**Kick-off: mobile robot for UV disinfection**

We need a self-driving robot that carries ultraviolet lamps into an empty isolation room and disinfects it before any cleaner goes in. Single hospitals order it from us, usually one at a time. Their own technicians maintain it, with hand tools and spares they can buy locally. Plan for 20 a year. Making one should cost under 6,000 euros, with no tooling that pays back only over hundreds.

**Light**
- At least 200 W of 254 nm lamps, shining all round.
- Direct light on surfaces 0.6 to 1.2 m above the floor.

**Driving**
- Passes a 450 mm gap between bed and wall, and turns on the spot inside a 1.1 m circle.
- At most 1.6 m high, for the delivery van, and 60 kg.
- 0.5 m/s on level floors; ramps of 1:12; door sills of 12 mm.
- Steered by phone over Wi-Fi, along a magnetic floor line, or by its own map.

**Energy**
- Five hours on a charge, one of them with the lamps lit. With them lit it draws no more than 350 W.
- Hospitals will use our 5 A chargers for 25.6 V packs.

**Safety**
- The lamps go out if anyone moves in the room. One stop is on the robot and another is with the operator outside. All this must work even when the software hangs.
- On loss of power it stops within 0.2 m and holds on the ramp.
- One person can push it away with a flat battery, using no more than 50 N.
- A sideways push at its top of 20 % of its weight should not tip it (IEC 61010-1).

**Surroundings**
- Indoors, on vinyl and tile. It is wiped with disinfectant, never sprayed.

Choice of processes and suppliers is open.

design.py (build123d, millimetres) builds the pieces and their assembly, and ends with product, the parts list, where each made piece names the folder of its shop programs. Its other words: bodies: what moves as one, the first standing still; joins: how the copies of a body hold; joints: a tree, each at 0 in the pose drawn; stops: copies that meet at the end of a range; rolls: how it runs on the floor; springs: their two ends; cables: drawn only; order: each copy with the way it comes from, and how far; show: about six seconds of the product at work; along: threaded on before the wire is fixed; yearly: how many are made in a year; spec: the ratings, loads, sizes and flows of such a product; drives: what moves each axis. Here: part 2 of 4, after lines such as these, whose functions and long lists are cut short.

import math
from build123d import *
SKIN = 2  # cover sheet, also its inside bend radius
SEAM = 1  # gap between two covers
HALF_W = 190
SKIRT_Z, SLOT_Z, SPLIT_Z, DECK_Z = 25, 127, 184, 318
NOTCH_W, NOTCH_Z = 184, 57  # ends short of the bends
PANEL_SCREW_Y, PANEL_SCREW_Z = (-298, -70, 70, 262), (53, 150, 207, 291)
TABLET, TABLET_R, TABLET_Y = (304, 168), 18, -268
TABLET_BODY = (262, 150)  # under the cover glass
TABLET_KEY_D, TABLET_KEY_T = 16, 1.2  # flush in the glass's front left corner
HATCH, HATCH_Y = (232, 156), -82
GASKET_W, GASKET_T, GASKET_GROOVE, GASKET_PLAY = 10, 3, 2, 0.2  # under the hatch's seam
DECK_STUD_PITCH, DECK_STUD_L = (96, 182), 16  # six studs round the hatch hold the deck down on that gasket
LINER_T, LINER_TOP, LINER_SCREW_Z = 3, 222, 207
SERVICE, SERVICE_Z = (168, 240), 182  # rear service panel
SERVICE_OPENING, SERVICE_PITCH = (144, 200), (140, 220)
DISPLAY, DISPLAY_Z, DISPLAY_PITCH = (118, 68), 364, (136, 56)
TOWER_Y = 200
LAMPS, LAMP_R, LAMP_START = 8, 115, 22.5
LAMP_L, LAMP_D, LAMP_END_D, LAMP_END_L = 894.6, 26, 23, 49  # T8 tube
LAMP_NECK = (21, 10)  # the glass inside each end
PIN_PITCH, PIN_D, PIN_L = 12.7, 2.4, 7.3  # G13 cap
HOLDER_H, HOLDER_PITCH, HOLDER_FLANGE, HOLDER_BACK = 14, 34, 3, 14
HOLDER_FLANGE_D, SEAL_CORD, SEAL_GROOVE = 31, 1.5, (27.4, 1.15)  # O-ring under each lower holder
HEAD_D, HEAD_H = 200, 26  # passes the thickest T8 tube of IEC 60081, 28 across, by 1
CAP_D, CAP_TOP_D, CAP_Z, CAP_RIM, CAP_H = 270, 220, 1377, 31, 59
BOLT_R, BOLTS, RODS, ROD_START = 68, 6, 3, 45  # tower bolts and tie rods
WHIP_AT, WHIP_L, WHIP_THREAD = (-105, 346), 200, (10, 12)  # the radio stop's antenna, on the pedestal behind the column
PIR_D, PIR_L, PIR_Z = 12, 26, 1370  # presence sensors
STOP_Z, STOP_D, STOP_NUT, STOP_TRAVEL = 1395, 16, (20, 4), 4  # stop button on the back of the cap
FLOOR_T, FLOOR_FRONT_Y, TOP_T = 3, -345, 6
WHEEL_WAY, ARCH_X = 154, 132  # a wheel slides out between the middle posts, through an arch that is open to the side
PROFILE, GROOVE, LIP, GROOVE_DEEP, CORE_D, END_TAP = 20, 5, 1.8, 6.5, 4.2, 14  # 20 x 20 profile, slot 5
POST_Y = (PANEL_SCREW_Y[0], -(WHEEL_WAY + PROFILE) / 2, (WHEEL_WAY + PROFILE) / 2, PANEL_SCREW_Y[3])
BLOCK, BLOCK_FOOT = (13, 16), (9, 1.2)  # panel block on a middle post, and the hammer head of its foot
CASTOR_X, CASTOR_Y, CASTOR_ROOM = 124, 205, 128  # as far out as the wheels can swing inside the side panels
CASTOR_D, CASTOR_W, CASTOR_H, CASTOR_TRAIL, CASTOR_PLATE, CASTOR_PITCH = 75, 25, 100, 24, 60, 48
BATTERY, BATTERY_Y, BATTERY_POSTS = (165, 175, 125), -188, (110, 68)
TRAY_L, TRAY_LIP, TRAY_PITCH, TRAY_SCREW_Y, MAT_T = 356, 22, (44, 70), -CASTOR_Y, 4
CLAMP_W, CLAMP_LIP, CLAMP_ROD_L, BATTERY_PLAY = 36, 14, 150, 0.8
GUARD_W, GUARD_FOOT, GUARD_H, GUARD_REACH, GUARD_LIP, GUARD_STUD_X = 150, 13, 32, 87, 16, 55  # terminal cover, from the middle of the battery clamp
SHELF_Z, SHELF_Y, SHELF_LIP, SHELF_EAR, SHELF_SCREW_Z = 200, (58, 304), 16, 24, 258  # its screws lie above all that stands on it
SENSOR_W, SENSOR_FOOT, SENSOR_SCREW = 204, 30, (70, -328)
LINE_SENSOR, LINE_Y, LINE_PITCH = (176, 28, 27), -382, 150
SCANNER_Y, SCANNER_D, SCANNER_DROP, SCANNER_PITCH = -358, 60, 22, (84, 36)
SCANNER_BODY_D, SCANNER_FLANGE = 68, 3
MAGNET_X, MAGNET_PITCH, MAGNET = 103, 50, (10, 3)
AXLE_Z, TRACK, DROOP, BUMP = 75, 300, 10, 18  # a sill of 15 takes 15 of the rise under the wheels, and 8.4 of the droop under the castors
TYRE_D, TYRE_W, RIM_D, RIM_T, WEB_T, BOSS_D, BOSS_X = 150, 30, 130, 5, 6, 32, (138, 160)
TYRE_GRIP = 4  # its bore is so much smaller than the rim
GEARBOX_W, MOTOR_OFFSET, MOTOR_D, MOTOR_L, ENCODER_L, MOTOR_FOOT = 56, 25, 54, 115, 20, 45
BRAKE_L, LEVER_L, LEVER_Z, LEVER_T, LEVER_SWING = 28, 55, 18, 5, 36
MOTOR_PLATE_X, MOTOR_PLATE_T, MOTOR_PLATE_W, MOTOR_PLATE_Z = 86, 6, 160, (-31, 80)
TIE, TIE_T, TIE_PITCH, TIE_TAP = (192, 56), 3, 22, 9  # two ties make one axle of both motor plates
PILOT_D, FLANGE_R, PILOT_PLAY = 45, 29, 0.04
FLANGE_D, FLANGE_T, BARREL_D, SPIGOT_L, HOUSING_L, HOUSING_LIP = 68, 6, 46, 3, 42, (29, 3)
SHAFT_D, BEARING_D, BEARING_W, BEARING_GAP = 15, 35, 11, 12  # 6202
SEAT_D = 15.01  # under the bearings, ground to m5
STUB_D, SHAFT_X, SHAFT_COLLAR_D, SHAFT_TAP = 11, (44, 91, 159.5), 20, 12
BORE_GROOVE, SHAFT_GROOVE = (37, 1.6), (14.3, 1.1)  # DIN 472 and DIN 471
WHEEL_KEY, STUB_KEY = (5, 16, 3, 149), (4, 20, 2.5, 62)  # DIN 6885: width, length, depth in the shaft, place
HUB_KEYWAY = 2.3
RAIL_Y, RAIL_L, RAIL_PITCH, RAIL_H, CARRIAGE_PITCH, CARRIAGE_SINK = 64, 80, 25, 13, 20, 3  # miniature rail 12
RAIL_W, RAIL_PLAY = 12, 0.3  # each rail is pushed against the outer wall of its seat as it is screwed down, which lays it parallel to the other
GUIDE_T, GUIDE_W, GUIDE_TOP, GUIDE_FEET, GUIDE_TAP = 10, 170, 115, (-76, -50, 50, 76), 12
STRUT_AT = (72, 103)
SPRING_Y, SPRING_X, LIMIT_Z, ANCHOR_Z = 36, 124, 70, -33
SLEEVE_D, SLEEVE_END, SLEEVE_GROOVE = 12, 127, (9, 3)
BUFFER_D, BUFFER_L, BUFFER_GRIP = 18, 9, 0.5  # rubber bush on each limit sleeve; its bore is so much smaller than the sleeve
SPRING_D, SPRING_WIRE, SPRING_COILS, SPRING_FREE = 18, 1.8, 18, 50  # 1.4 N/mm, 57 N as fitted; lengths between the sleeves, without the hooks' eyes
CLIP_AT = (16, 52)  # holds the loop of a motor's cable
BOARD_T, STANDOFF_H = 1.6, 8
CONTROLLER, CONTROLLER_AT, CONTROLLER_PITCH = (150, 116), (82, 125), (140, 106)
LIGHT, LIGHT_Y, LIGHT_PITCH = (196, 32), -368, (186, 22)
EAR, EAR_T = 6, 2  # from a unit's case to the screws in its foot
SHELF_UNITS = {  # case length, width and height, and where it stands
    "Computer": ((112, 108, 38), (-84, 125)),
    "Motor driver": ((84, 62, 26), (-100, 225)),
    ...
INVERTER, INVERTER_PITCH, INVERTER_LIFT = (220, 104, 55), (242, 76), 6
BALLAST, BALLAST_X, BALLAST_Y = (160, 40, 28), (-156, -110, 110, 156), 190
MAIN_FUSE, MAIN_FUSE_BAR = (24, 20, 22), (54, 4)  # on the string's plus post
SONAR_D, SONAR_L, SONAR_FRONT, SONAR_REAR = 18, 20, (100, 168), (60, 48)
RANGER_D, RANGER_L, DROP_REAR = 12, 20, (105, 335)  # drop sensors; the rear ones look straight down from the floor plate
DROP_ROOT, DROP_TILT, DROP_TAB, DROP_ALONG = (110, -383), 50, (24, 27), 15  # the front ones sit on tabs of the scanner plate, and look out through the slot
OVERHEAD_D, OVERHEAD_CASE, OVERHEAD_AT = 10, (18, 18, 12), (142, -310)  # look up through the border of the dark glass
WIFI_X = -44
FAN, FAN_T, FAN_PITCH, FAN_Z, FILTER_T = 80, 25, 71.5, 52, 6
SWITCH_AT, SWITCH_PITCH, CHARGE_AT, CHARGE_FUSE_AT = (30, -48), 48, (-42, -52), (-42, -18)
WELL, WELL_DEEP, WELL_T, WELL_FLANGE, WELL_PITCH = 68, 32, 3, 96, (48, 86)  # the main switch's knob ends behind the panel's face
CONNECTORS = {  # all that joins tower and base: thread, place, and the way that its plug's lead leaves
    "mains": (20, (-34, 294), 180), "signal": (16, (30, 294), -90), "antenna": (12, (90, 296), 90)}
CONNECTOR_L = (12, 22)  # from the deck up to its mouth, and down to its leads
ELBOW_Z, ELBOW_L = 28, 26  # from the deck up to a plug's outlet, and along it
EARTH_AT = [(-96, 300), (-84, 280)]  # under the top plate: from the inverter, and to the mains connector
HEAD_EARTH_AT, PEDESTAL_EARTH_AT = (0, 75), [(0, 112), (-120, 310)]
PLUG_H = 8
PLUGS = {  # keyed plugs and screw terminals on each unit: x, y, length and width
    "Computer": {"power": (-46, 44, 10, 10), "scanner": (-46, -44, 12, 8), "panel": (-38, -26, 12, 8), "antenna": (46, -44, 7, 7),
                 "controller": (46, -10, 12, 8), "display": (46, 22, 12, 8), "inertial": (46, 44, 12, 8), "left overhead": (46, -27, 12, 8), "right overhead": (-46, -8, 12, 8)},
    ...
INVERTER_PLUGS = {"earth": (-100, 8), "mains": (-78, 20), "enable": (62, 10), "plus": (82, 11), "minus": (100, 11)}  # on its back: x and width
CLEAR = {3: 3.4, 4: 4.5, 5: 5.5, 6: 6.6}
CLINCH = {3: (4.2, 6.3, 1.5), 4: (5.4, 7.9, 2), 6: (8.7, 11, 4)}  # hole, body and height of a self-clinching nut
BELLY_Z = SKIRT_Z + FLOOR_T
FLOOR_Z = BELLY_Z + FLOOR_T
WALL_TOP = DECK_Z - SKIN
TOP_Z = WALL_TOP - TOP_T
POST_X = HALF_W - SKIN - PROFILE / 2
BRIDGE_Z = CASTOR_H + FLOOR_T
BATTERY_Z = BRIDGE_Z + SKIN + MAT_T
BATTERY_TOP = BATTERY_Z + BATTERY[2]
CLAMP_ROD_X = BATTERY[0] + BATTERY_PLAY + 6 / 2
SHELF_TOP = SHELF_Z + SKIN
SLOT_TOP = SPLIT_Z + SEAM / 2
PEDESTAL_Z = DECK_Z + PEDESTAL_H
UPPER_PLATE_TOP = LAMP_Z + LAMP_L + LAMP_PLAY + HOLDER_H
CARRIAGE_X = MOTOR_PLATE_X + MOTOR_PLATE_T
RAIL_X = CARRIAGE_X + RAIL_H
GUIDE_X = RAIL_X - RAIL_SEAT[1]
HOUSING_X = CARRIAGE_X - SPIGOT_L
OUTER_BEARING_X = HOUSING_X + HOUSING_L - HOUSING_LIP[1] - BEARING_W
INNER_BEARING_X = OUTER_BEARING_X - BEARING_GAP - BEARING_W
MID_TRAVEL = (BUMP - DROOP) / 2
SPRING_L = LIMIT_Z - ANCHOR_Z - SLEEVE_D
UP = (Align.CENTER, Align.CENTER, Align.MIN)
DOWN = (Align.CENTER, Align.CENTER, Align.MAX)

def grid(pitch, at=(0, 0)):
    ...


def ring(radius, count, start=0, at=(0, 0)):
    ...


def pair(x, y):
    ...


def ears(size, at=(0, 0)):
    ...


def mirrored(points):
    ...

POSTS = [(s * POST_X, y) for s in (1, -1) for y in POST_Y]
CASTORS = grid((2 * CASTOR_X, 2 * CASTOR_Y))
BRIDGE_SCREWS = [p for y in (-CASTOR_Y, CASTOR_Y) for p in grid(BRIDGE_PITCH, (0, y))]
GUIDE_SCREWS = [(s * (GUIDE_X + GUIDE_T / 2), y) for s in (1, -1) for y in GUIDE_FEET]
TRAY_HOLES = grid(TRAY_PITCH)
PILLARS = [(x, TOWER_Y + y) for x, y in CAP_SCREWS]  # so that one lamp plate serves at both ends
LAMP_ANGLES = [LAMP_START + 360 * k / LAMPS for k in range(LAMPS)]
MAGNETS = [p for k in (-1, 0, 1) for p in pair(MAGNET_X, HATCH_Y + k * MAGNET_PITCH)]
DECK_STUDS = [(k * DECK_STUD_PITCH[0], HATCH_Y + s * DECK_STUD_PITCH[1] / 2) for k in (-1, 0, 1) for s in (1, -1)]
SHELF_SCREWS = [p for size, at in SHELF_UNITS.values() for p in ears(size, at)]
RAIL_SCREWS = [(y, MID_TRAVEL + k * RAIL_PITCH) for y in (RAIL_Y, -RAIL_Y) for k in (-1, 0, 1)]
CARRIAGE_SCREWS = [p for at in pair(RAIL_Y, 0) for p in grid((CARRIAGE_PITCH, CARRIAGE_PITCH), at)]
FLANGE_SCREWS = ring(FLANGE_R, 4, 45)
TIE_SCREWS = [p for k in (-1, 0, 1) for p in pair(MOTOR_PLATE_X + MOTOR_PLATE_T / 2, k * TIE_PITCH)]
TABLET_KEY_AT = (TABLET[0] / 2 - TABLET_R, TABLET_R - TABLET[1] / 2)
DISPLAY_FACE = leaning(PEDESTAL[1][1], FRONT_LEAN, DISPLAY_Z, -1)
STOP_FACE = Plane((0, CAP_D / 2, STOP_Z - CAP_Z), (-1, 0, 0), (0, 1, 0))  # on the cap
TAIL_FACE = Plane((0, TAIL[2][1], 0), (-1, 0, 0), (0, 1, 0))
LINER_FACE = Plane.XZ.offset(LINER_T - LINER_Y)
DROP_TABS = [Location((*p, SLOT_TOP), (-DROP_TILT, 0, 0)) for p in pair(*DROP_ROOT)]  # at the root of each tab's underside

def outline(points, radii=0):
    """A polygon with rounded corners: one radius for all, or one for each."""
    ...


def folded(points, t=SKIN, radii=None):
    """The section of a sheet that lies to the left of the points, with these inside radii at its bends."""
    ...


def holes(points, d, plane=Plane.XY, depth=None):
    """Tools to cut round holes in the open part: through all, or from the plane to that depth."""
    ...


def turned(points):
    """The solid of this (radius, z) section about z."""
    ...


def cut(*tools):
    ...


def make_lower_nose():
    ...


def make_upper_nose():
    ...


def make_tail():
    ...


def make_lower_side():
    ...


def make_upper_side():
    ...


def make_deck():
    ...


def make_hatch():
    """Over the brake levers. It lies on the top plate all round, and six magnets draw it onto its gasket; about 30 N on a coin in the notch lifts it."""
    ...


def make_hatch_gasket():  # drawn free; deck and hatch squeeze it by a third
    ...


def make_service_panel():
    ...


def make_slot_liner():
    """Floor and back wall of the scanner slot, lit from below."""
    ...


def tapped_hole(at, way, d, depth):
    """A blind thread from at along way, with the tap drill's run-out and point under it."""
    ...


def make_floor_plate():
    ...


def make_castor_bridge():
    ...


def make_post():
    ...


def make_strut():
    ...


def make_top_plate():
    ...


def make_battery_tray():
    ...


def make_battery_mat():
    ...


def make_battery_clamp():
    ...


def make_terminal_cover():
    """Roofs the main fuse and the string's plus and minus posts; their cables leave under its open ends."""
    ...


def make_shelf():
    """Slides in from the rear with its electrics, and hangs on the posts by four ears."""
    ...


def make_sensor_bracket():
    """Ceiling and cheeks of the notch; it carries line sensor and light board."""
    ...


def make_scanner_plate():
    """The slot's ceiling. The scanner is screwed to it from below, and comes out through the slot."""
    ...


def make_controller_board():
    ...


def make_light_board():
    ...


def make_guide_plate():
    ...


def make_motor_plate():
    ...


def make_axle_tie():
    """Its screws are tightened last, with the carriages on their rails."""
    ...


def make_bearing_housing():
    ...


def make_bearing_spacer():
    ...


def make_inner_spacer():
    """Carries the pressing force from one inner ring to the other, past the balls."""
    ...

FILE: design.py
def shaft_profile(stock=0):
    """The wheel shaft's outside as (radius, z), from the gearbox's end, with this stock on the bearing seat."""
    start, step, end = SHAFT_X
    stub, seat, hub, collar, ring_end = STUB_D / 2 - 0.01, SEAT_D / 2 + stock, SHAFT_D / 2 - 0.01, SHAFT_COLLAR_D / 2, OUTER_BEARING_X + BEARING_W
    points = [(stub - 0.8, start), (stub, start + 0.8), (stub, step), (SEAT_D / 2 - 0.5, step), (seat, step + 0.5 + stock), (seat, ring_end), (collar, ring_end),
              (collar, BOSS_X[0]), (hub, BOSS_X[0]), (hub, end - 0.8), (hub - 0.8, end)]
    return [(r, x - start) for r, x in points]


def make_wheel_shaft():
    start, _, end = SHAFT_X
    with BuildPart() as shaft:
        add(turned([(0, 0), *shaft_profile(), (0, end - start)]))
        with BuildSketch(Plane.XY.offset(INNER_BEARING_X - start)):  # circlip groove
            Circle(SHAFT_D)
            Circle(SHAFT_GROOVE[0] / 2, mode=Mode.SUBTRACT)
        extrude(amount=-SHAFT_GROOVE[1], mode=Mode.SUBTRACT)
        for d, (width, length, depth, x) in ((SHAFT_D, WHEEL_KEY), (STUB_D, STUB_KEY)):
            with BuildSketch(Plane((d / 2 - depth, 0, x - start), (0, 0, 1), (1, 0, 0))):
                SlotOverall(length, width)
            extrude(amount=width, mode=Mode.SUBTRACT)
        cut(tapped_hole((0, 0, end - start), (0, 0, -1), 6, SHAFT_TAP))
    return shaft.part


def hub_dish(way):
    """One dished face of the wheel hub as (radius, z), from the rim's edge to the boss; way is 1 outward and -1 inward."""
    boss_z = BOSS_X[way > 0] - TRACK / 2
    inner, boss = RIM_D / 2 - RIM_T, BOSS_D / 2
    return [(inner, way * TYRE_W / 2), (inner, way * WEB_T / 2), (boss, way * WEB_T / 2), (boss, boss_z)]


def make_wheel_hub():
    rim, half, bore = RIM_D / 2, TYRE_W / 2, SHAFT_D / 2
    low, high = (x - TRACK / 2 for x in BOSS_X)
    with BuildPart() as hub:
        add(turned([(rim - 1, -half), (rim, 1 - half), (rim, half - 1), (rim - 1, half), *hub_dish(1), (bore, high), (bore, low + 0.5), (bore + 0.5, low), *hub_dish(-1)[::-1]]))
        Box(bore + HUB_KEYWAY, WHEEL_KEY[0], TYRE_W, align=(Align.MIN, Align.CENTER, Align.CENTER), mode=Mode.SUBTRACT)
    return hub.part


def sleeve(start):
    """A sleeve from start outward, grooved for a spring's hook."""
    with BuildPart() as part:
        Cylinder(SLEEVE_D / 2, SLEEVE_END - start, align=UP)
        chamfer(part.edges().filter_by(GeomType.CIRCLE), 0.5)
        with BuildSketch(Plane.XY.offset(SPRING_X - start)):
            Circle(SLEEVE_D)
            Circle(SLEEVE_GROOVE[0] / 2, mode=Mode.SUBTRACT)
        extrude(amount=SLEEVE_GROOVE[1] / 2, both=True, mode=Mode.SUBTRACT)
        Hole(CLEAR[5] / 2)
    return part.part


def make_limit_sleeve():
    return sleeve(CARRIAGE_X)


def make_spring_anchor():
    return sleeve(GUIDE_X + GUIDE_T)


def make_spring():
    with BuildPart() as spring:
        Cylinder(SPRING_D / 2, SPRING_L, align=UP)
        Hole(SPRING_D / 2 - SPRING_WIRE)
    return spring.part


# ================================================================ standard parts
HEADS = {3: (5.5, 5.7, 2.5), 4: (7, 7.6, 3), 5: (8.5, 9.5, 4), 6: (10, 10.5, 5)}  # cap head, button head, key
NUTS = {3: (5.5, 2.4, 4), 4: (7, 3.2, 5), 5: (8, 4.7, 6.2), 6: (10, 5.2, 7)}  # flats, height, height with a nylon insert


def screw(head, d, length, key):
    """A screw with this head section, and a hexagon socket in it."""
    top = head[-1][1]
    with BuildPart() as part:
        add(turned([(0, -length), (0.38 * d, -length), (d / 2, 0.12 * d - length), *head, (0, top)]))
        with BuildSketch(Plane.XY.offset(top)):
            RegularPolygon(key / 2, 6, major_radius=False)
        extrude(amount=-0.35 * d, mode=Mode.SUBTRACT)
    return part.part


def make_cap_screw(d, length):
    r = HEADS[d][0] / 2
    return screw([(d / 2, 0), (r, 0), (r, 0.9 * d), (r - 0.1 * d, d)], d, length, HEADS[d][2])


def make_button_screw(d, length):
    r = HEADS[d][1] / 2
    return screw([(d / 2, 0), (r, 0), (r, 0.08 * d), (0.8 * r, 0.33 * d), (0.42 * d, 0.55 * d)], d, length, 0.6 * d)


def make_sunk_screw(d, length):
    return screw([(d / 2, -0.62 * d), (1.12 * d, 0)], d, length, 0.6 * d)


def hexagon(flats, height, bore):
    with BuildPart() as part:
        with BuildSketch():
            RegularPolygon(flats / 2, 6, major_radius=False)
            Circle(bore / 2, mode=Mode.SUBTRACT)
        extrude(amount=height)
    return part.part


def make_nut(d):
    return hexagon(*NUTS[d][:2], d)


def make_lock_nut(d):
    flats, height, top = NUTS[d]
    with BuildPart() as nut:
        add(hexagon(flats, height, d))
        add(turned([(d / 2, height), (0.47 * flats, height), (0.4 * flats, top), (d / 2, top)]))
    return nut.part


def make_flange_nut():
    with BuildPart() as nut:
        add(hexagon(NUTS[4][0], 4.6, 4))
        add(make_ring(4, 10, 1))
    return nut.part


def make_ring(bore, d, height):
    with BuildPart() as part:
        Cylinder(d / 2, height, align=UP)
        if bore:
            Hole(bore / 2)
    return part.part


def make_rod(length):
    with BuildPart() as rod:
        Cylinder(3, length, align=DOWN)
    return rod.part


def make_slot_nut():
    """Its shoulders bear under the groove's lips on z = 0, and its sprung ball on the groove's floor; the groove runs along x."""
    half = [(2.7, -3.7), (4, -2.4), (4, 0), (2.4, 0), (2.4, 0.8)]
    with BuildPart() as nut:
        extrude(Plane.YZ.offset(-4) * outline(half + mirrored(half)), 11.5)
        with Locations((5.6, 0, LIP - GROOVE_DEEP + 1.25)):
            Sphere(1.25)
        Hole(2)
    return nut.part


def make_panel_block():
    """The panel lies on z = 0. A quarter turn about x locks its foot behind the lips of a post's groove."""
    post = Plane((WHEEL_WAY / 2 - PANEL_SCREW_Y[2], 0, -PROFILE / 2), (0, 0, 1), (1, 0, 0))
    with BuildPart() as block:
        with BuildSketch(post):
            RectangleRounded(PROFILE, BLOCK[1], 1)
        extrude(amount=-BLOCK[0])
        with BuildSketch(post):
            Circle(GROOVE / 2 - 0.1)
        extrude(amount=LIP)
        with BuildSketch(post.offset(LIP)):
            RectangleRounded(BLOCK_FOOT[0], GROOVE - 0.2, 1)
        extrude(amount=BLOCK_FOOT[1])
        Hole(2)
    return block.part


def make_clinch_stud(d, length):
    with BuildPart() as stud:
        Cylinder(d / 2, length, align=UP)
        chamfer(stud.edges().sort_by(Axis.Z)[-1], 0.1 * d)
    return stud.part


def make_clinch_nut(d):
    hole, body, height = CLINCH[d]
    with BuildPart() as nut:
        add(turned([(d / 2, -0.9), (hole / 2, -0.9), (hole / 2, 0), (body / 2, 0), (body / 2, height), (d / 2, height)]))
    return nut.part


def make_weld_stud(d, length):
    with BuildPart() as stud:
        Cylinder(d / 2 + 0.75, 1, align=UP)
        Cylinder(d / 2, length, align=UP)
    return stud.part


def make_board_standoff():
    with BuildPart() as standoff:
        add(hexagon(5.5, STANDOFF_H, 3))
        Cylinder(2, 2, align=UP)
        Cylinder(1.5, 6, align=DOWN)
    return standoff.part


def make_grommet(hole, bore):
    with BuildPart() as grommet:
        r, t = hole / 2, SKIN
        barb, flange = r + 0.5, r + 2
        add(turned([(bore / 2, -3), (r - 0.5, -3), (barb, -1), (barb, 0), (r, 0), (r, t), (flange, t), (flange, t + 2), (bore / 2, t + 2)]))
    return grommet.part


def make_holder_seal():
    with BuildPart() as seal:
        Torus((LAMP_END_D + SEAL_CORD) / 2, SEAL_CORD / 2)
    return seal.part


def make_cable_clip():
    """Its foot is z = 0, and the cable runs along y."""
    reach = STRUT_AT[0] - PROFILE / 2 - CLIP_AT[1]
    with BuildPart() as clip:
        Box(18, 18, 1.5, align=UP)
        Box(9, 8, reach + 4, align=UP)
        cut(holes([(0, reach)], 5.2, Plane.XZ))
    return clip.part


def make_key(width, length):
    with BuildPart() as key:
        with BuildSketch():
            SlotOverall(length, width)
        extrude(amount=width)
    return key.part


def make_circlip(inner, outer, t, lug_r, lug, gap):
    with BuildPart() as clip:
        with BuildSketch():
            Circle(outer / 2)
            Circle(inner / 2, mode=Mode.SUBTRACT)
            with Locations(*pair(gap / 2 + lug / 2, -lug_r)):
                Circle(lug / 2)
                Circle(lug / 4, mode=Mode.SUBTRACT)
            Rectangle(gap + 0.2, outer, align=(Align.CENTER, Align.MAX), mode=Mode.SUBTRACT)
        extrude(amount=t)
    return clip.part


# ================================================================ bought drive parts
def make_gearbox():
    """40:1 hypoid gearbox, which the wheel can turn; its flange face is z = 0 and the motor stands on top."""
    with BuildPart() as box:
        extrude(outline([(-35, -32), (35, -32), (48, -16), (48, MOTOR_FOOT - 6), (-35, MOTOR_FOOT - 10)], 8), -GEARBOX_W, dir=(0, 0, 1))
        with Locations(Plane((MOTOR_OFFSET, MOTOR_FOOT, -GEARBOX_W / 2), z_dir=(0, 1, 0))):
            Cylinder(MOTOR_D / 2, 8, align=DOWN)
        Cylinder((PILOT_D - PILOT_PLAY) / 2, 2, align=UP)
        cut(holes([(0, 0)], 20.1), holes(FLANGE_SCREWS, 5, depth=10))
    return box.part


def make_gearbox_output():
    with BuildPart() as quill:
        add(turned([(STUB_D / 2, 2), (10, 2), (10, -GEARBOX_W), (STUB_D / 2, -GEARBOX_W)]))
        Box(STUB_D / 2 + 1.8, STUB_KEY[0], 3 * GEARBOX_W, align=(Align.MIN, Align.CENTER, Align.CENTER), mode=Mode.SUBTRACT)
    return quill.part


def make_motor():
    r = MOTOR_D / 2
    with BuildPart() as motor:
        add(turned([(0, 0), (r, 0), (r, 10), (r - 1, 10), (r - 1, MOTOR_L - 18), (r, MOTOR_L - 18), (r, MOTOR_L - 2), (r - 2, MOTOR_L), (0, MOTOR_L)]))
        with Locations((-r, 0, MOTOR_L - 10)):  # keyed power plug
            Box(16, 14, 14)
    return motor.part


def make_brake():
    """Springs close it on the motor's shaft, and its coil opens it."""
    r = MOTOR_D / 2
    with BuildPart() as brake:
        add(turned([(0, 0), (r, 0), (r, LEVER_Z), (r - 4, LEVER_Z), (r - 4, LEVER_Z + LEVER_T), (r, LEVER_Z + LEVER_T), (r, BRAKE_L), (0, BRAKE_L)]))
        with Locations((-r, 0, LEVER_Z / 2)):  # keyed plug of coil and lever switch
            Box(12, 14, 8)
    return brake.part


def make_brake_lever():
    """A cam ring that opens the brake by hand, and stays at either end."""
    r, t = MOTOR_D / 2, LEVER_T - 0.2
    with BuildPart() as lever:
        with BuildSketch(Plane.XY.offset(0.1)):
            Circle(r + 1)
            SlotCenterPoint((LEVER_L / 2, 0), (LEVER_L, 0), 12)
            Circle(r - 3.95, mode=Mode.SUBTRACT)
        extrude(amount=t)
        with Locations((LEVER_L, 0, t)):
            Cylinder(5, 24, align=UP)
    return lever.part


def make_encoder():
    with BuildPart() as encoder:
        Cylinder(19, ENCODER_L, align=UP)
        chamfer(encoder.edges().sort_by(Axis.Z)[-1], 2)
        with Locations((-19, 0, ENCODER_L / 2)):  # keyed plug
            Box(12, 14, 8)
    return encoder.part


def make_tyre():
    with BuildPart() as tyre:
        Cylinder(TYRE_D / 2, TYRE_W)
        fillet(tyre.edges().filter_by(GeomType.CIRCLE), 4)
        Hole((RIM_D - TYRE_GRIP) / 2)
    return tyre.part


def rail_section(play=0):
    side = RAIL_W / 2 + play
    half = [(side, -play), (side, 4), (side - 1, 5), (side - 1, 6), (side, 7), (side, 8 + play)]
    return Plane.YZ * outline(half + mirrored(half))


def make_rail():
    with BuildPart() as rail:
        extrude(rail_section(), RAIL_L / 2, both=True)
        with Locations(*[(k * RAIL_PITCH, 0, 8) for k in (-1, 0, 1)]):
            CounterBoreHole(1.75, 3, 4.5)
    return rail.part


def make_carriage():
    with BuildPart() as carriage:
        with Locations((0, 0, 3)):
            Box(32.4, 27, RAIL_H - 3, align=UP)
            Box(45.4, 26, RAIL_H - 3.5, align=UP)
        extrude(rail_section(0.04), RAIL_L, both=True, mode=Mode.SUBTRACT)
        cut(holes(grid((CARRIAGE_PITCH, CARRIAGE_PITCH)), 3, Plane.XY.offset(RAIL_H), 3.5))
    return carriage.part


def make_castor_plate():
    with BuildPart() as plate:
        with BuildSketch():
            RectangleRounded(CASTOR_PLATE, CASTOR_PLATE, 5)
        extrude(amount=-2)
        add(turned([(0, -2), (14.4, -2), (18.4, -5.6), (4, -5.6), (4, -12.2), (5.8, -12.2), (3.6, -14), (0, -14)]))  # upper race and king pin
        cut(holes(grid((CASTOR_PITCH, CASTOR_PITCH)), 6.2))
    return plate.part


def make_castor_fork():
    axle, leg = (-CASTOR_TRAIL, CASTOR_D / 2 - CASTOR_H), CASTOR_W / 2 + 4.5
    with BuildPart() as fork:
        extrude(Plane.YZ * folded([(leg, -CASTOR_H), (leg, -10), (-leg, -10), (-leg, -CASTOR_H)], radii=[3, 3]), CASTOR_D, both=True)
        side = [(20, -10), (-20, -10), (axle[0] - 10, axle[1] - 8), (axle[0] + 4, axle[1] - 8), (20, -18)]
        extrude(Plane.XZ * outline(side, [0, 0, 6, 6, 0]), CASTOR_D, both=True, mode=Mode.INTERSECT)
        add(turned([(0, -10), (20, -10), (18.4, -6), (0, -6)]))  # lower race
        cut(holes([(0, 0)], 8.2, depth=14))
        with Locations(Location((axle[0], 0, axle[1]), (90, 0, 0))):
            Cylinder(3, 2 * leg + 9)
            with Locations((0, 0, leg), (0, 0, -leg - 3.9)):
                add(hexagon(9.6, 3.9, 5))
    return fork.part


def make_castor_wheel():
    r, w = CASTOR_D / 2, CASTOR_W / 2
    half = [(3.1, w + 2.3), (7.4, w + 2.3), (7.4, 4), (r - 9, 4), (r - 9, w), (r, w)]
    with BuildPart() as wheel:
        revolve(Plane.XZ * outline(half + [(x, -z) for x, z in half[::-1]], [0] * 5 + [3, 3] + [0] * 5), Axis.Z)
    return wheel.part


# ================================================================ bought lamps
def make_lamp_glass():
    with BuildPart() as glass:
        Cylinder(LAMP_D / 2, LAMP_L - 2 * LAMP_END_L)
        chamfer(glass.edges().filter_by(GeomType.CIRCLE), 1)
        Cylinder(LAMP_NECK[0] / 2, LAMP_L - 2 * LAMP_END_L + 2 * LAMP_NECK[1])
        Cylinder(LAMP_D / 2 - 1, LAMP_L - 2 * LAMP_END_L - 4, mode=Mode.SUBTRACT)
    return glass.part


def make_lamp_end():
    with BuildPart() as end:
        Cylinder(LAMP_END_D / 2, LAMP_END_L, align=UP)
        with Locations((0, PIN_PITCH / 2), (0, -PIN_PITCH / 2)):
            Cylinder(PIN_D / 2, PIN_L, align=DOWN)
        cut(holes([(0, 0)], LAMP_NECK[0] + 0.1, Plane.XY.offset(LAMP_END_L), LAMP_NECK[1]))
    return end.part


def make_lamp_holder():
    """G13 holder: the pins come in along x and lock with a quarter turn."""
    with BuildPart() as holder:
        Cylinder(LAMP_END_D / 2, HOLDER_H, align=UP)
        with BuildSketch():
            SlotCenterToCenter(HOLDER_PITCH, 10, rotation=90)
            Circle(HOLDER_FLANGE_D / 2)
        extrude(amount=-HOLDER_FLANGE)
        Box(18, 20, HOLDER_BACK, align=DOWN)  # push-in terminals
        with BuildSketch():  # groove for the seal
            Circle(SEAL_GROOVE[0] / 2)
            Circle(LAMP_END_D / 2, mode=Mode.SUBTRACT)
        extrude(amount=-SEAL_GROOVE[1], mode=Mode.SUBTRACT)
        with BuildSketch(Plane.XY.offset(HOLDER_H)):
            Circle(PIN_PITCH / 2 + PIN_D / 2)
            Circle(PIN_PITCH / 2 - PIN_D / 2, mode=Mode.SUBTRACT)
            with Locations((-PIN_PITCH / 2, 0)):
                Rectangle(LAMP_D, PIN_D + 0.4, align=(Align.MIN, Align.CENTER))
        extrude(amount=-PIN_L - 0.3, mode=Mode.SUBTRACT)
        cut(holes([(0, s * HOLDER_PITCH / 2) for s in (1, -1)], CLEAR[3]))
    return holder.part


# ================================================================ bought electrics
def unit(size, plugs=(), fins=0):
    """A cased unit on a foot with two ears. plugs: (x, y, length, width) on its top."""
    length, width, height = size
    with BuildPart() as case:
        with BuildSketch():
            RectangleRounded(length, width, 3)
        extrude(amount=height)
        with BuildSketch():
            RectangleRounded(length + 4 * EAR, min(width, 20), 3)
        extrude(amount=EAR_T)
        if fins:
            with Locations((0, 0, height)), GridLocations(0, 6, 1, fins):
                Box(length / 2, 3, 4, align=DOWN, mode=Mode.SUBTRACT)
        for x, y, long, wide in plugs:
            with Locations((x, y, height)):
                Box(long, wide, PLUG_H, align=UP)
        cut(holes(ears(size), CLEAR[4]))
    return case.part


def make_shelf_unit(name):
    return unit(SHELF_UNITS[name][0], PLUGS[name].values(), {"Computer": 14, "Motor driver": 8, "Converter": 4}.get(name, 0))


def make_ballast():
    return unit(BALLAST, PLUGS["Ballast"].values())


def make_main_fuse():
    """A covered fuse on a bar, which is screwed to the battery's post at the origin."""
    length, t = MAIN_FUSE_BAR
    with BuildPart() as holder:
        with BuildSketch():
            with Locations((length / 2 - 10, 0)):
                RectangleRounded(length, MAIN_FUSE[1], 3)
        extrude(amount=t)
        with BuildSketch():
            with Locations((length - 10 - MAIN_FUSE[0] / 2, 0)):
                RectangleRounded(*MAIN_FUSE[:2], 3)
        extrude(amount=MAIN_FUSE[2])
        Hole(CLEAR[6] / 2)
    return holder.part


def make_inverter():
    length, width, height = INVERTER
    with BuildPart() as inverter:
        with Locations((0, 0, INVERTER_LIFT)):
            Box(length, width, height, align=UP)
        with Locations((0, -6, INVERTER_LIFT + height)), GridLocations(0, 8, 1, 10):  # cooling ribs
            Box(length - 8, 4, 4, align=DOWN, mode=Mode.SUBTRACT)
        with Locations(*pair(length / 2 - 1, 0)):  # end plates with feet
            Box(2, width, INVERTER_LIFT, align=UP)
        with Locations(*pair(length / 2 + 9, 0)):
            Box(18, width, EAR_T, align=UP)
        for x, wide in INVERTER_PLUGS.values():
            with Locations((x, (width + PLUG_H) / 2, INVERTER_LIFT + height / 2)):
                Box(wide, PLUG_H, 11)
        cut(holes(grid(INVERTER_PITCH), CLEAR[4]))
    return inverter.part


def make_battery():
    with BuildPart() as battery:
        with BuildSketch():
            RectangleRounded(*BATTERY[:2], 6)
        extrude(amount=BATTERY[2])
        with Locations(*[(x, y, BATTERY[2]) for x, y in pair(BATTERY_POSTS[0] / 2, BATTERY_POSTS[1])]):
            Cylinder(8, PLUG_H, align=UP)
        cut(holes(pair(BATTERY_POSTS[0] / 2, BATTERY_POSTS[1]), 6, Plane.XY.offset(BATTERY[2] + PLUG_H), 10))
    return battery.part


def make_scanner_base():
    with BuildPart() as base:
        Cylinder(SCANNER_BODY_D / 2, 22, align=UP)
        with BuildSketch():
            RectangleRounded(SCANNER_PITCH[0] + 10, SCANNER_PITCH[1] + 10, 5)
        extrude(amount=SCANNER_FLANGE)
        with Locations((-16, 0, 22)):  # keyed plug
            Box(12, 8, PLUG_H, align=UP)
        cut(holes(grid(SCANNER_PITCH), CLEAR[3]), holes([(0, 0)], 20.1, Plane.XY.offset(12), 12))
    return base.part


def make_scanner_head():
    r = SCANNER_D / 2
    with BuildPart() as head:
        add(turned([(0, 12), (10, 12), (10, -0.5), (r, -0.5), (r, 3 - SCANNER_DROP), (r - 3, -SCANNER_DROP), (0, -SCANNER_DROP)]))
        cut(holes(pair(9, -12), 9, Plane.XZ.offset(r), 8))  # laser and lens
    return head.part


def make_line_sensor():
    with BuildPart() as sensor:
        Box(*LINE_SENSOR, align=DOWN)
        cut(holes(pair(LINE_PITCH / 2, 0), 4, depth=8))
    return sensor.part


def make_panel_sensor(d, length):
    """A threaded sensor with its flange on z = 0; it looks along z."""
    r = d / 2
    with BuildPart() as sensor:
        add(turned([(0, 1.5), (r - 2, 1.5), (r - 2, 2.5), (r + 2, 2.5), (r + 2, 0), (r, 0), (r, -length), (0, -length)]))
    return sensor.part


def make_flush_sensor(d, length, edge):
    with BuildPart() as sensor:
        Cylinder(d / 2, length, align=DOWN)
        fillet(sensor.edges().sort_by(Axis.Z)[-1], edge)
    return sensor.part


def make_overhead_sensor():
    """Its case lies under the top plate, and its nose ends just under the glass."""
    with BuildPart() as sensor:
        Box(*OVERHEAD_CASE, align=DOWN)
        Cylinder(OVERHEAD_D / 2, TOP_T - 0.3, align=UP)
        chamfer(sensor.edges().sort_by(Axis.Z)[-1], 0.5)
    return sensor.part


def make_whip():
    r, length = WHIP_THREAD[0] / 2, WHIP_THREAD[1]
    section = [(0, -length), (r, -length), (r, 0), (8, 0), (8, 12), (5, 20), (3, WHIP_L), (0, WHIP_L)]
    with BuildPart() as whip:
        revolve(Plane.XZ * outline(section, [0] * 6 + [2, 0]), Axis.Z)
    return whip.part


def make_antenna():
    with BuildPart() as antenna:
        Box(80, 20, 1.5, align=UP)
    return antenna.part


def make_touch_panel():
    with BuildPart() as panel:
        with BuildSketch():
            RectangleRounded(TABLET[0] - SEAM, TABLET[1] - SEAM, TABLET_R - SEAM / 2)
        extrude(amount=SKIN)
        with BuildSketch():
            RectangleRounded(*TABLET_BODY, 10)
        extrude(amount=-14)
        cut(holes([TABLET_KEY_AT], TABLET_KEY_D + 0.4, Plane.XY.offset(SKIN), TABLET_KEY_T))
    return panel.part


def make_display():
    with BuildPart() as display:
        with BuildSketch():
            RectangleRounded(DISPLAY[0] - SEAM, DISPLAY[1] - SEAM, 3 - SEAM / 2)
        extrude(amount=SKIN)
        Box(DISPLAY_PITCH[0] + 12, DISPLAY[1] + 6, 4, align=DOWN)
        Box(DISPLAY[0], DISPLAY[1] - 4, 12, align=DOWN)
        cut(holes(grid(DISPLAY_PITCH), CLEAR[3]), holes(grid(DISPLAY_PITCH), 5, depth=1.2))
    return display.part


def make_stop_body():
    with BuildPart() as body:
        add(turned([(0, -10), (STOP_D / 2, -10), (STOP_D / 2, 0), (10, 0), (10, 5), (6.05, 5), (6.05, -4), (0, -4)]))
    return body.part


def make_stop_head():
    with BuildPart() as head:
        revolve(Plane.XZ * outline([(0, 0), (6, 0), (6, 13), (15, 13), (15, 27), (0, 27)], [0, 0, 0, 0, 5, 0]), Axis.Z)
    return head.part


def make_stop_contacts():
    with BuildPart() as contacts:
        with Locations((0, 0, -10)):
            Box(17.6, 17.8, 18, align=DOWN)
    return contacts.part


def make_switch_plate():
    with BuildPart() as plate:
        with BuildSketch():
            RectangleRounded(64, 64, 4)
        extrude(amount=6)
        cut(holes(grid((SWITCH_PITCH, SWITCH_PITCH)), CLEAR[4]), holes([(0, 0)], 8.1))
    return plate.part


def make_switch_body():
    with BuildPart() as body:
        Box(58, 58, 48, align=DOWN)
        cut(holes(grid((SWITCH_PITCH, SWITCH_PITCH)), 4, depth=12), holes([(0, 0)], 8.1, depth=20))
    return body.part


def make_switch_knob():
    with BuildPart() as knob:
        add(turned([(0, -22), (4, -22), (4, 6.2), (19, 6.2), (19, 14), (0, 14)]))
        with BuildSketch(Plane.XY.offset(14)):
            SlotOverall(44, 12, rotation=90)
        extrude(amount=18)
    return knob.part


def make_socket(d, front, back):
    """A round panel socket with its flange on z = 0."""
    with BuildPart() as socket:
        add(turned([(0, -back), (d / 2, -back), (d / 2, 0), (d / 2 + 3, 0), (d / 2 + 3, 2.5), (d / 2, 2.5), (d / 2, front), (d / 2 - 2, front), (d / 2 - 2, front - 3), (0, front - 3)]))
    return socket.part


def make_angled_plug(d):
    """It sits on a socket whose flange is z = 0; its ring locks it, and its lead leaves along x."""
    r, mouth = d / 2, CONNECTOR_L[0]
    with BuildPart() as plug:
        add(turned([(r + 0.05, 3), (r + 3, 3), (r + 3, mouth + 6), (r, mouth + 6), (r, ELBOW_Z + r - 1), (r - 1, ELBOW_Z + r), (0, ELBOW_Z + r), (0, mouth), (r + 0.05, mouth)]))
        with BuildSketch(Plane.YZ):
            with Locations((0, ELBOW_Z)):
                Circle(r - 2)
        extrude(amount=ELBOW_L)
    return plug.part

def make_fan_frame():
    with BuildPart() as frame:
        with BuildSketch():
            RectangleRounded(FAN, FAN, 4)
        extrude(amount=FAN_T)
        Hole(38.2)
        Cylinder(17.5, 3, align=UP)
        with PolarLocations(0, 2, 45, 180):  # struts
            Box(FAN, 4, 3, align=UP)
        Cylinder(4, 15, align=UP)
        cut(holes(grid((FAN_PITCH, FAN_PITCH)), 4.3))
    return frame.part


def make_fan_rotor():
    with BuildPart() as rotor:
        add(turned([(4.05, 4), (17.5, 4), (17.5, 23), (0, 23), (0, 15), (4.05, 15)]))
        with PolarLocations(26, 7), Locations(Location((0, 0, 13.5), (40, 0, 0))):
            Box(21, 20, 1.2)
    return rotor.part


def make_fan_filter():
    with BuildPart() as guard:
        with BuildSketch():
            RectangleRounded(FAN + 3, FAN + 3, 4)
        extrude(amount=FILTER_T)
        cut(holes([(0, 0)], FAN - 4, Plane.XY.offset(FILTER_T), 1))  # the mat lies in from the frame
        cut(holes(grid((FAN_PITCH, FAN_PITCH)), 4.3))
    return guard.part


def make_ring_terminal():
    with BuildPart() as terminal:
        Cylinder(4, 0.8, align=UP)
        Box(18, 4, 0.8, align=(Align.MIN, Align.CENTER, Align.MIN))
        with Locations((14, 0, 0)):
            Box(10, 5, 4, align=UP)
        Hole(2.15)
    return terminal.part


# ================================================================ places
FLIP = Rot(180, 0, 0)
SIDES = [Rot(0, 0, turn) * Pos(0, 0, AXLE_Z) * Plane.YZ.location for turn in (0, 180)]  # left drive, right drive
TIES = [Rot(0, 0, turn) * Pos(0, 0, AXLE_Z) * Plane.XZ.offset(MOTOR_PLATE_W / 2).location for turn in (0, 180)]  # front, rear
CASTOR_PLACES = [Location((x, y, CASTOR_H), (0, 0, -90)) for x, y in CASTORS]
LAMP_TURNS = [Pos(0, TOWER_Y) * Rot(0, 0, a) * Pos(LAMP_R, 0) for a in LAMP_ANGLES]
TOWER = Pos(0, TOWER_Y)
PANEL = TAIL_FACE.location * Pos(0, SERVICE_Z)
WELL_PLACE, CHARGE, FAN_PLACE = PANEL * Pos(*SWITCH_AT), PANEL * Pos(*CHARGE_AT), PANEL * Pos(0, FAN_Z) * FLIP
SWITCH, CHARGE_FUSE = WELL_PLACE * Pos(0, 0, -WELL_DEEP - WELL_T), PANEL * Pos(*CHARGE_FUSE_AT)
STOP_PLACE = TOWER * Pos(0, 0, CAP_Z) * STOP_FACE.location
STOP_NUT_DEEP = CAP_D / 2 - math.sqrt((CAP_D / 2 - SKIN) ** 2 - (STOP_NUT[0] / 2) ** 2)  # its rim bears on the hollow wall
EARTH_STUDS = [Pos(*p, PEDESTAL_Z - SKIN) * Rot(0, 0, turn) * FLIP for p, turn in zip(PEDESTAL_EARTH_AT, (90, 0))]
EARTHS = [*[Pos(*p, TOP_Z) * Rot(0, 0, turn) * FLIP for p, turn in zip(EARTH_AT, (180, 0))], TOWER * Pos(*HEAD_EARTH_AT, UPPER_PLATE_TOP) * Rot(0, 0, -90),
          *[stud * Pos(0, 0, 1) for stud in EARTH_STUDS]]
DISPLAY_SEAT = DISPLAY_FACE.location * Pos(0, 0, -SKIN)
SONARS = [LINER_FACE.location * Pos(*p) for p in pair(*SONAR_FRONT)] + [TAIL_FACE.location * Pos(*p) for p in pair(*SONAR_REAR)[::-1]]
PIRS = [TOWER * Rot(0, 0, a) * Plane.YZ.offset(HEAD_D / 2 - 0.2).location * Pos(0, PIR_Z) for a in (0, 90, 180, 270)]
DROPS = [tab * Pos(0, -DROP_ALONG) * FLIP for tab in DROP_TABS] + [Pos(*p, BELLY_Z) * FLIP for p in pair(*DROP_REAR)]
OVERHEADS = [Pos(*p, TOP_Z) for p in pair(*OVERHEAD_AT)]
WIFI, WHIP = LINER_FACE.location * Pos(WIFI_X, SLOT_Z + 25, -LINER_T) * FLIP, Pos(*WHIP_AT, PEDESTAL_Z)
BULKHEADS = {which: Location((*place, DECK_Z), (0, 0, turn)) for which, (_, place, turn) in CONNECTORS.items()}
BALLAST_Z = PEDESTAL_Z - SKIN - 1  # they hang under the pedestal's top, on the flanges of their studs
BALLASTS = [Location((x, BALLAST_Y, BALLAST_Z), (0, 0, 90)) * FLIP for x in BALLAST_X]
MAIN_FUSE_PLACE = Location(((BATTERY_POSTS[0] - BATTERY[0]) / 2, BATTERY_Y + BATTERY_POSTS[1], BATTERY_TOP + PLUG_H), (0, 0, -90))
MOTOR_PLACE = Pos(MOTOR_OFFSET, MOTOR_FOOT, MOTOR_PLATE_X - GEARBOX_W / 2) * Plane((0, 0, 0), (0, 0, 1), (0, 1, 0)).location
BRAKES = [side * MOTOR_PLACE * Pos(0, 0, MOTOR_L) for side in SIDES]
LEVERS = [Location(brake.position + (0, 0, LEVER_Z), (0, 0, -90 - LEVER_SWING / 2)) for brake in BRAKES]  # both point forward, under the hatch
SCANNER = Pos(0, SCANNER_Y, SLOT_TOP - SCANNER_FLANGE)
CONTROLLER_Z, LIGHT_Z = SHELF_TOP + STANDOFF_H, NOTCH_Z + SKIN + STANDOFF_H
STANDOFFS = [(*p, SHELF_TOP) for p in grid(CONTROLLER_PITCH, CONTROLLER_AT)] + [(*p, NOTCH_Z + SKIN) for p in grid(LIGHT_PITCH, (0, LIGHT_Y))]


def groove(x, y, z, out):
    """A place on a post's face, with z pointing out of it."""
    return Plane(Vector(x, y, z) + Vector(out) * PROFILE / 2, (0, 0, 1), out).location


PANEL_SEATS = [Plane((s * (HALF_W - SKIN), y, z), (0, math.copysign(1, y), 0), (s, 0, 0)).location for s in (1, -1) for y in PANEL_SCREW_Y for z in PANEL_SCREW_Z]
PANEL_BLOCKS = [seat for seat in PANEL_SEATS if abs(seat.position.Y) < WHEEL_WAY / 2]
PANEL_GROOVES = [groove(x, y, z, (x / POST_X, 0, 0)) for x, y in POSTS if abs(y) > WHEEL_WAY for z in PANEL_SCREW_Z]
LINER_GROOVES = [groove(x, y, LINER_SCREW_Z, (0, -1, 0)) for x, y in pair(POST_X, POST_Y[0])]
SHELF_GROOVES = [groove(x, y, SHELF_SCREW_Z, (-x / POST_X, 0, 0)) for x, y in POSTS if y > 0]


def at(points, z, frame=Location(), flip=False):
    return [frame * Pos(*p, z) * (FLIP if flip else Location()) for p in points]


def outward(x, points=((0, 0),), flip=False):
    """Places on both drives, x from the middle."""
    return [place for side in SIDES for place in at(points, x, side, flip)]


def on(places, piece):
    return [place * piece for place in places]


if __name__ == "__main__":
    button_3x6, button_4x8, button_4x10, button_5x16, button_6x12 = (make_button_screw(*size) for size in ((3, 6), (4, 8), (4, 10), (5, 16), (6, 12)))
    cap_5x20, nut_3, lock_nut_5, lock_nut_6, clinch_4, clinch_6 = make_cap_screw(5, 20), make_nut(3), make_lock_nut(5), make_lock_nut(6), make_clinch_nut(4), make_clinch_nut(6)
    cap_3x10, lock_nut_4, stud_4x10 = make_cap_screw(3, 10), make_lock_nut(4), make_weld_stud(4, 10)
    castor_holes = [place * Pos(*p) for place in CASTOR_PLACES for p in grid((CASTOR_PITCH, CASTOR_PITCH))]
    bearings = [place for side in SIDES for place in (side * Pos(0, 0, INNER_BEARING_X), side * Pos(0, 0, OUTER_BEARING_X))]
    on_rails = lambda z: [place * Rot(0, 0, 90) for place in outward(RAIL_X, pair(RAIL_Y, z), flip=True)]
    bulkhead = lambda which: BULKHEADS[which] * make_socket(CONNECTORS[which][0], *CONNECTOR_L)
    bulkhead_nut = lambda which: Pos(*CONNECTORS[which][1], TOP_Z) * FLIP * hexagon(CONNECTORS[which][0] + 6, 4, CONNECTORS[which][0])
    bulkhead_plug = lambda which: BULKHEADS[which] * make_angled_plug(CONNECTORS[which][0])
    keyway = lambda d, key: [side * Plane((d / 2 - key[2], 0, key[3]), (0, 0, 1), (1, 0, 0)).location for side in SIDES]
    clamp_rods = pair(CLAMP_ROD_X, BATTERY_Y)
    tie_rods = ring(BOLT_R, RODS, ROD_START, (0, TOWER_Y))
    assembly = Compound(children=[
        Pos(0, 0, BELLY_Z) * make_floor_plate(),  # Floor plate-1
        *on(at(pair(*SENSOR_SCREW), BELLY_Z, flip=True), clinch_4),  # Bracket nut
        *on(at([(0, -CASTOR_Y), (0, CASTOR_Y)], FLOOR_Z), make_castor_bridge()),  # Castor bridge
        *on(at(BRIDGE_SCREWS, BELLY_Z, flip=True), button_5x16),  # Bridge screw
        *on(at(BRIDGE_SCREWS, FLOOR_Z + FLOOR_T), lock_nut_5),  # Bridge nut
        *on([place * Pos(0, 0, FLOOR_T) for place in castor_holes], clinch_6),  # Castor nut
        *on(CASTOR_PLACES, make_castor_plate()),  # Castor plate
        *on(CASTOR_PLACES, make_castor_fork()),  # Castor fork
        *on([place * Location((-CASTOR_TRAIL, 0, CASTOR_D / 2 - CASTOR_H), (90, 0, 0)) for place in CASTOR_PLACES], make_castor_wheel()),  # Castor wheel
        *on([place * Pos(0, 0, -2) * FLIP for place in castor_holes], make_button_screw(6, 10)),  # Castor screw
        *on(at(POSTS, FLOOR_Z), make_post()),  # Post
        *on(at(POSTS + GUIDE_SCREWS, BELLY_Z, flip=True), make_button_screw(5, 12)),  # Floor screw
        *on([place * Pos(0, 0, -LIP) for place in PANEL_GROOVES + LINER_GROOVES + SHELF_GROOVES], make_slot_nut()),  # Slot nut
        *on(PANEL_BLOCKS, make_panel_block()),  # Panel block
        Pos(0, 0, TOP_Z) * make_top_plate(),  # Top plate-1
        *on(at(POSTS, WALL_TOP), make_sunk_screw(5, 16)),  # Top screw
        *on(at(MAGNETS, WALL_TOP - MAGNET[1]), make_ring(0, *MAGNET)),  # Magnet
        Pos(0, HATCH_Y, WALL_TOP - GASKET_GROOVE) * make_hatch_gasket(),  # Hatch gasket-1
        *on(at(PILLARS, TOP_Z), make_clinch_stud(6, 20)),  # Pillar stud

        *on([side * Plane((STRUT_AT[0] - PROFILE / 2, STRUT_AT[1], CLIP_AT[0]), (0, 0, 1), (-1, 0, 0)).location for side in SIDES], make_cable_clip()),  # Cable clip
        *on(outward(GUIDE_X), make_guide_plate()),  # Guide plate
        *on(at(pair(*STRUT_AT), -GUIDE_X, SIDES[0]), make_strut()),  # Strut
        *on(outward(GUIDE_X + GUIDE_T, pair(*STRUT_AT)), cap_5x20),  # Strut screw
        *on(on_rails(MID_TRAVEL), make_rail()),  # Rail
        *on(on_rails(0), make_carriage()),  # Carriage
        *on(outward(RAIL_X - 3.5, RAIL_SCREWS, flip=True), cap_3x10),  # Rail screw
        *on(outward(MOTOR_PLATE_X), make_motor_plate()),  # Motor plate
        *on(outward(MOTOR_PLATE_X + CARRIAGE_SINK, CARRIAGE_SCREWS, flip=True), make_cap_screw(3, 6)),  # Carriage screw
        *on(TIES, make_axle_tie()),  # Axle tie
        *on([place for tie in TIES for place in at(TIE_SCREWS, TIE_T, tie)], cap_3x10),  # Tie screw
        *on(outward(HOUSING_X), make_bearing_housing()),  # Bearing housing
        *on(outward(CARRIAGE_X + FLANGE_T, FLANGE_SCREWS), cap_5x20),  # Flange screw
        *on(bearings, make_ring(21.6, BEARING_D, BEARING_W)),  # Bearing outer ring
        *on(bearings, make_ring(SHAFT_D, 21.4, BEARING_W)),  # Bearing inner ring
        *on(outward(INNER_BEARING_X + BEARING_W), make_bearing_spacer()),  # Bearing spacer
        *on(outward(INNER_BEARING_X + BEARING_W), make_inner_spacer()),  # Inner spacer
        *on(outward(INNER_BEARING_X - 1.5), make_circlip(30.8, BORE_GROOVE[0], 1.5, 14.6, 4.6, 6.8)),  # Bore circlip
        *on(outward(INNER_BEARING_X - 1), make_circlip(SHAFT_GROOVE[0], 18, 1, 8.4, 3.2, 3.3)),  # Shaft circlip
        *on(outward(SHAFT_X[0]), make_wheel_shaft()),  # Wheel shaft
        *on(keyway(STUB_D, STUB_KEY), make_key(*STUB_KEY[:2])),  # Gearbox key
        *on(keyway(SHAFT_D, WHEEL_KEY), make_key(*WHEEL_KEY[:2])),  # Wheel key
        *on(outward(TRACK / 2), make_wheel_hub()),  # Wheel hub
        *on(outward(TRACK / 2), make_tyre()),  # Tyre
        *on(outward(BOSS_X[1]), make_ring(6.4, 20, 1.5)),  # Wheel washer
        *on(outward(BOSS_X[1] + 1.5), button_6x12),  # Wheel screw
        *on(outward(MOTOR_PLATE_X), make_gearbox()),  # Gearbox
        *on(outward(MOTOR_PLATE_X), make_gearbox_output()),  # Gearbox output
        *on([side * MOTOR_PLACE for side in SIDES], make_motor()),  # Motor
        *on(BRAKES, make_brake()),  # Brake
        *on(LEVERS, make_brake_lever()),  # Brake lever
        *on([brake * Pos(0, 0, BRAKE_L) for brake in BRAKES], make_encoder()),  # Encoder
        *on(outward(CARRIAGE_X, pair(SPRING_Y, LIMIT_Z)), make_limit_sleeve()),  # Limit sleeve
        *on(outward(GUIDE_X + (GUIDE_T - BUFFER_L) / 2, pair(SPRING_Y, LIMIT_Z)), make_ring(SLEEVE_D - BUFFER_GRIP, BUFFER_D, BUFFER_L)),  # Limit buffer
        *on(outward(SLEEVE_END, pair(SPRING_Y, LIMIT_Z)), make_cap_screw(5, 40)),  # Limit screw
        *on(outward(GUIDE_X + GUIDE_T, pair(SPRING_Y, ANCHOR_Z)), make_spring_anchor()),  # Spring anchor
        *on(outward(SLEEVE_END, pair(SPRING_Y, ANCHOR_Z)), cap_5x20),  # Anchor screw
        *on([place * Rot(-90, 0, 0) for place in outward(SPRING_X, pair(SPRING_Y, ANCHOR_Z + SLEEVE_D / 2))], make_spring()),  # Spring

        Pos(0, BATTERY_Y, BRIDGE_Z) * make_battery_tray(),  # Battery tray-1
        *on(at(TRAY_HOLES, BRIDGE_Z + SKIN, Pos(0, TRAY_SCREW_Y)), button_5x16),  # Tray screw
        *on(at(TRAY_HOLES, CASTOR_H, Pos(0, TRAY_SCREW_Y), True), lock_nut_5),  # Tray nut
        Pos(0, BATTERY_Y, BRIDGE_Z + SKIN) * make_battery_mat(),  # Battery mat-1
        *on(at(pair(BATTERY[0] / 2, BATTERY_Y), BATTERY_Z), make_battery()),  # Battery
        Pos(0, BATTERY_Y, BATTERY_TOP) * make_battery_clamp(),  # Battery clamp-1
        *on(at(pair(GUARD_STUD_X, BATTERY_Y), BATTERY_TOP), make_clinch_stud(4, 10)),  # Cover stud
        Pos(0, BATTERY_Y, BATTERY_TOP + SKIN) * make_terminal_cover(),  # Terminal cover-1
        *on(at(pair(GUARD_STUD_X, BATTERY_Y), BATTERY_TOP + 2 * SKIN), lock_nut_4),  # Cover nut
        *on(at(clamp_rods, BATTERY_TOP + 12), make_rod(CLAMP_ROD_L)),  # Clamp rod
        *on(at(clamp_rods, BATTERY_TOP + SKIN), lock_nut_6),  # Clamp nut
        *on(at(clamp_rods, BRIDGE_Z, flip=True), make_nut(6)),  # Rod nut
        *on(at(clamp_rods, BRIDGE_Z + SKIN), hexagon(10, 3.2, 6)),  # Jam nut
        MAIN_FUSE_PLACE * make_main_fuse(),  # Main fuse-1
        MAIN_FUSE_PLACE * Pos(0, 0, MAIN_FUSE_BAR[1]) * button_6x12,  # Fuse screw-1
        Pos(0, CASTOR_Y, BRIDGE_Z) * make_inverter(),  # Inverter-1
        *on(at(grid(INVERTER_PITCH, (0, CASTOR_Y)), BRIDGE_Z + EAR_T), button_4x8),  # Inverter screw
        *on(at(grid(INVERTER_PITCH, (0, CASTOR_Y)), CASTOR_H, flip=True), clinch_4),  # Inverter nut
        Pos(0, 0, SHELF_Z) * make_shelf(),  # Shelf-1
        *on([place * Pos(0, 0, SKIN) for place in SHELF_GROOVES], button_4x8),  # Shelf screw
        Pos(*SHELF_UNITS["Computer"][1], SHELF_TOP) * make_shelf_unit("Computer"),  # Computer-1
        Pos(*SHELF_UNITS["Motor driver"][1], SHELF_TOP) * make_shelf_unit("Motor driver"),  # Motor driver-1
        Pos(*SHELF_UNITS["Converter"][1], SHELF_TOP) * make_shelf_unit("Converter"),  # Converter-1
        Pos(*SHELF_UNITS["Inertial sensor"][1], SHELF_TOP) * make_shelf_unit("Inertial sensor"),  # Inertial sensor-1
        Pos(*SHELF_UNITS["Drive relay"][1], SHELF_TOP) * make_shelf_unit("Drive relay"),  # Drive relay-1
        Pos(*SHELF_UNITS["Lamp relay"][1], SHELF_TOP) * make_shelf_unit("Lamp relay"),  # Lamp relay-1
        Pos(*SHELF_UNITS["Radio stop"][1], SHELF_TOP) * make_shelf_unit("Radio stop"),  # Radio stop-1
        Pos(*SHELF_UNITS["Fuse block"][1], SHELF_TOP) * make_shelf_unit("Fuse block"),  # Fuse block-1
        *on(at(SHELF_SCREWS, SHELF_TOP + EAR_T), button_4x8),  # Unit screw
        *on(at(SHELF_SCREWS, SHELF_Z, flip=True), clinch_4),  # Unit nut
        *on([Pos(*p) for p in STANDOFFS], make_board_standoff()),  # Board standoff
        *on([Pos(x, y, z - SKIN) * FLIP for x, y, z in STANDOFFS], nut_3),  # Standoff nut
        Pos(*CONTROLLER_AT, CONTROLLER_Z) * make_controller_board(),  # Controller board-1
        Pos(0, LIGHT_Y, LIGHT_Z) * make_light_board(),  # Light board-1
        *on([Pos(x, y, z + STANDOFF_H + BOARD_T) for x, y, z in STANDOFFS], button_3x6),  # Board screw
        Location() * make_sensor_bracket(),  # Sensor bracket-1
        *on(at(pair(*SENSOR_SCREW), FLOOR_Z + SKIN), button_4x8),  # Bracket screw
        Pos(0, LINE_Y, NOTCH_Z) * make_line_sensor(),  # Line sensor-1
        *on(at(pair(LINE_PITCH / 2, LINE_Y), NOTCH_Z + SKIN), button_4x8),  # Line sensor screw
        Location() * make_slot_liner(),  # Slot liner-1
        Location() * make_scanner_plate(),  # Scanner plate-1
        *on([place * Pos(0, 0, LINER_T + SKIN) for place in LINER_GROOVES], button_4x10),  # Liner screw
        SCANNER * make_scanner_base(),  # Scanner base-1
        SCANNER * make_scanner_head(),  # Scanner head-1
        *on(at(grid(SCANNER_PITCH), 0, SCANNER, True), make_button_screw(3, 8)),  # Scanner screw
        *on(at(grid(SCANNER_PITCH), SCANNER_FLANGE + SKIN, SCANNER), make_clinch_nut(3)),  # Scanner nut
        *on(SONARS, make_panel_sensor(SONAR_D, SONAR_L)),  # Ultrasonic sensor
        *on([place * Pos(0, 0, -wall) * FLIP for place, wall in zip(SONARS, (LINER_T, LINER_T, SKIN, SKIN))], hexagon(24, 4, SONAR_D)),  # Sensor nut
        *on(DROPS, make_panel_sensor(RANGER_D, RANGER_L)),  # Drop sensor
        *on([place * Pos(0, 0, -wall) * FLIP for place, wall in zip(DROPS, (SKIN, SKIN, FLOOR_T, FLOOR_T))], hexagon(17, 4, RANGER_D)),  # Drop sensor nut
        *on(OVERHEADS, make_overhead_sensor()),  # Overhead sensor
        WIFI * make_antenna(),  # Antenna-1
        bulkhead("mains"),  # Tower connector-1
        bulkhead_nut("mains"),  # Connector nut-1
        bulkhead_plug("mains"),  # Tower plug-1
        bulkhead("signal"),  # Signal connector-1
        bulkhead_nut("signal"),  # Signal connector nut-1
        bulkhead_plug("signal"),  # Signal plug-1
        bulkhead("antenna"),  # Antenna connector-1
        bulkhead_nut("antenna"),  # Antenna connector nut-1
        bulkhead_plug("antenna"),  # Antenna plug-1
        *on(EARTHS, make_ring_terminal()),  # Earth terminal
        *on([place * Pos(0, 0, 0.8) for place in EARTHS[:3]], make_button_screw(4, 6)),  # Earth screw
        *on(EARTH_STUDS, stud_4x10),  # Earth stud
        *on([place * Pos(0, 0, 0.8) for place in EARTHS[3:]], lock_nut_4),  # Earth nut

        Location() * make_lower_nose(),  # Lower nose-1
        Location() * make_upper_nose(),  # Upper nose-1
        Location() * make_tail(),  # Tail-1
        *on([Plane.YZ.offset(x).location for x in (HALF_W - SKIN, -HALF_W)], make_lower_side()),  # Lower side
        *on([Plane.YZ.offset(x).location for x in (HALF_W - SKIN, -HALF_W)], make_upper_side()),  # Upper side
        *on([place * Pos(0, 0, SKIN) for place in PANEL_SEATS], button_4x8),  # Panel screw
        Pos(0, 0, WALL_TOP) * make_deck(),  # Deck-1
        *on(at(DECK_STUDS, WALL_TOP, flip=True), make_weld_stud(4, DECK_STUD_L)),  # Deck stud
        *on(at(DECK_STUDS, TOP_Z, flip=True), make_flange_nut()),  # Deck nut
        Pos(0, HATCH_Y, WALL_TOP) * make_hatch(),  # Hatch-1
        Pos(0, TABLET_Y, WALL_TOP) * make_touch_panel(),  # Touch panel-1
        Pos(0, TABLET_Y) * Pos(*TABLET_KEY_AT, DECK_Z - TABLET_KEY_T) * make_ring(0, TABLET_KEY_D, TABLET_KEY_T),  # Panel key-1
        *on(at(grid(SERVICE_PITCH), -SKIN, PANEL, True), clinch_4),  # Service nut
        PANEL * make_service_panel(),  # Service panel-1
        *on(at(grid(SERVICE_PITCH), SKIN, PANEL), button_4x8),  # Service screw
        FAN_PLACE * make_fan_frame(),  # Fan frame-1
        FAN_PLACE * make_fan_rotor(),  # Fan rotor-1
        PANEL * Pos(0, FAN_Z, SKIN) * make_fan_filter(),  # Fan filter-1
        *on(at(grid((FAN_PITCH, FAN_PITCH)), -SKIN - FILTER_T, FAN_PLACE, True), make_button_screw(4, 40)),  # Fan screw
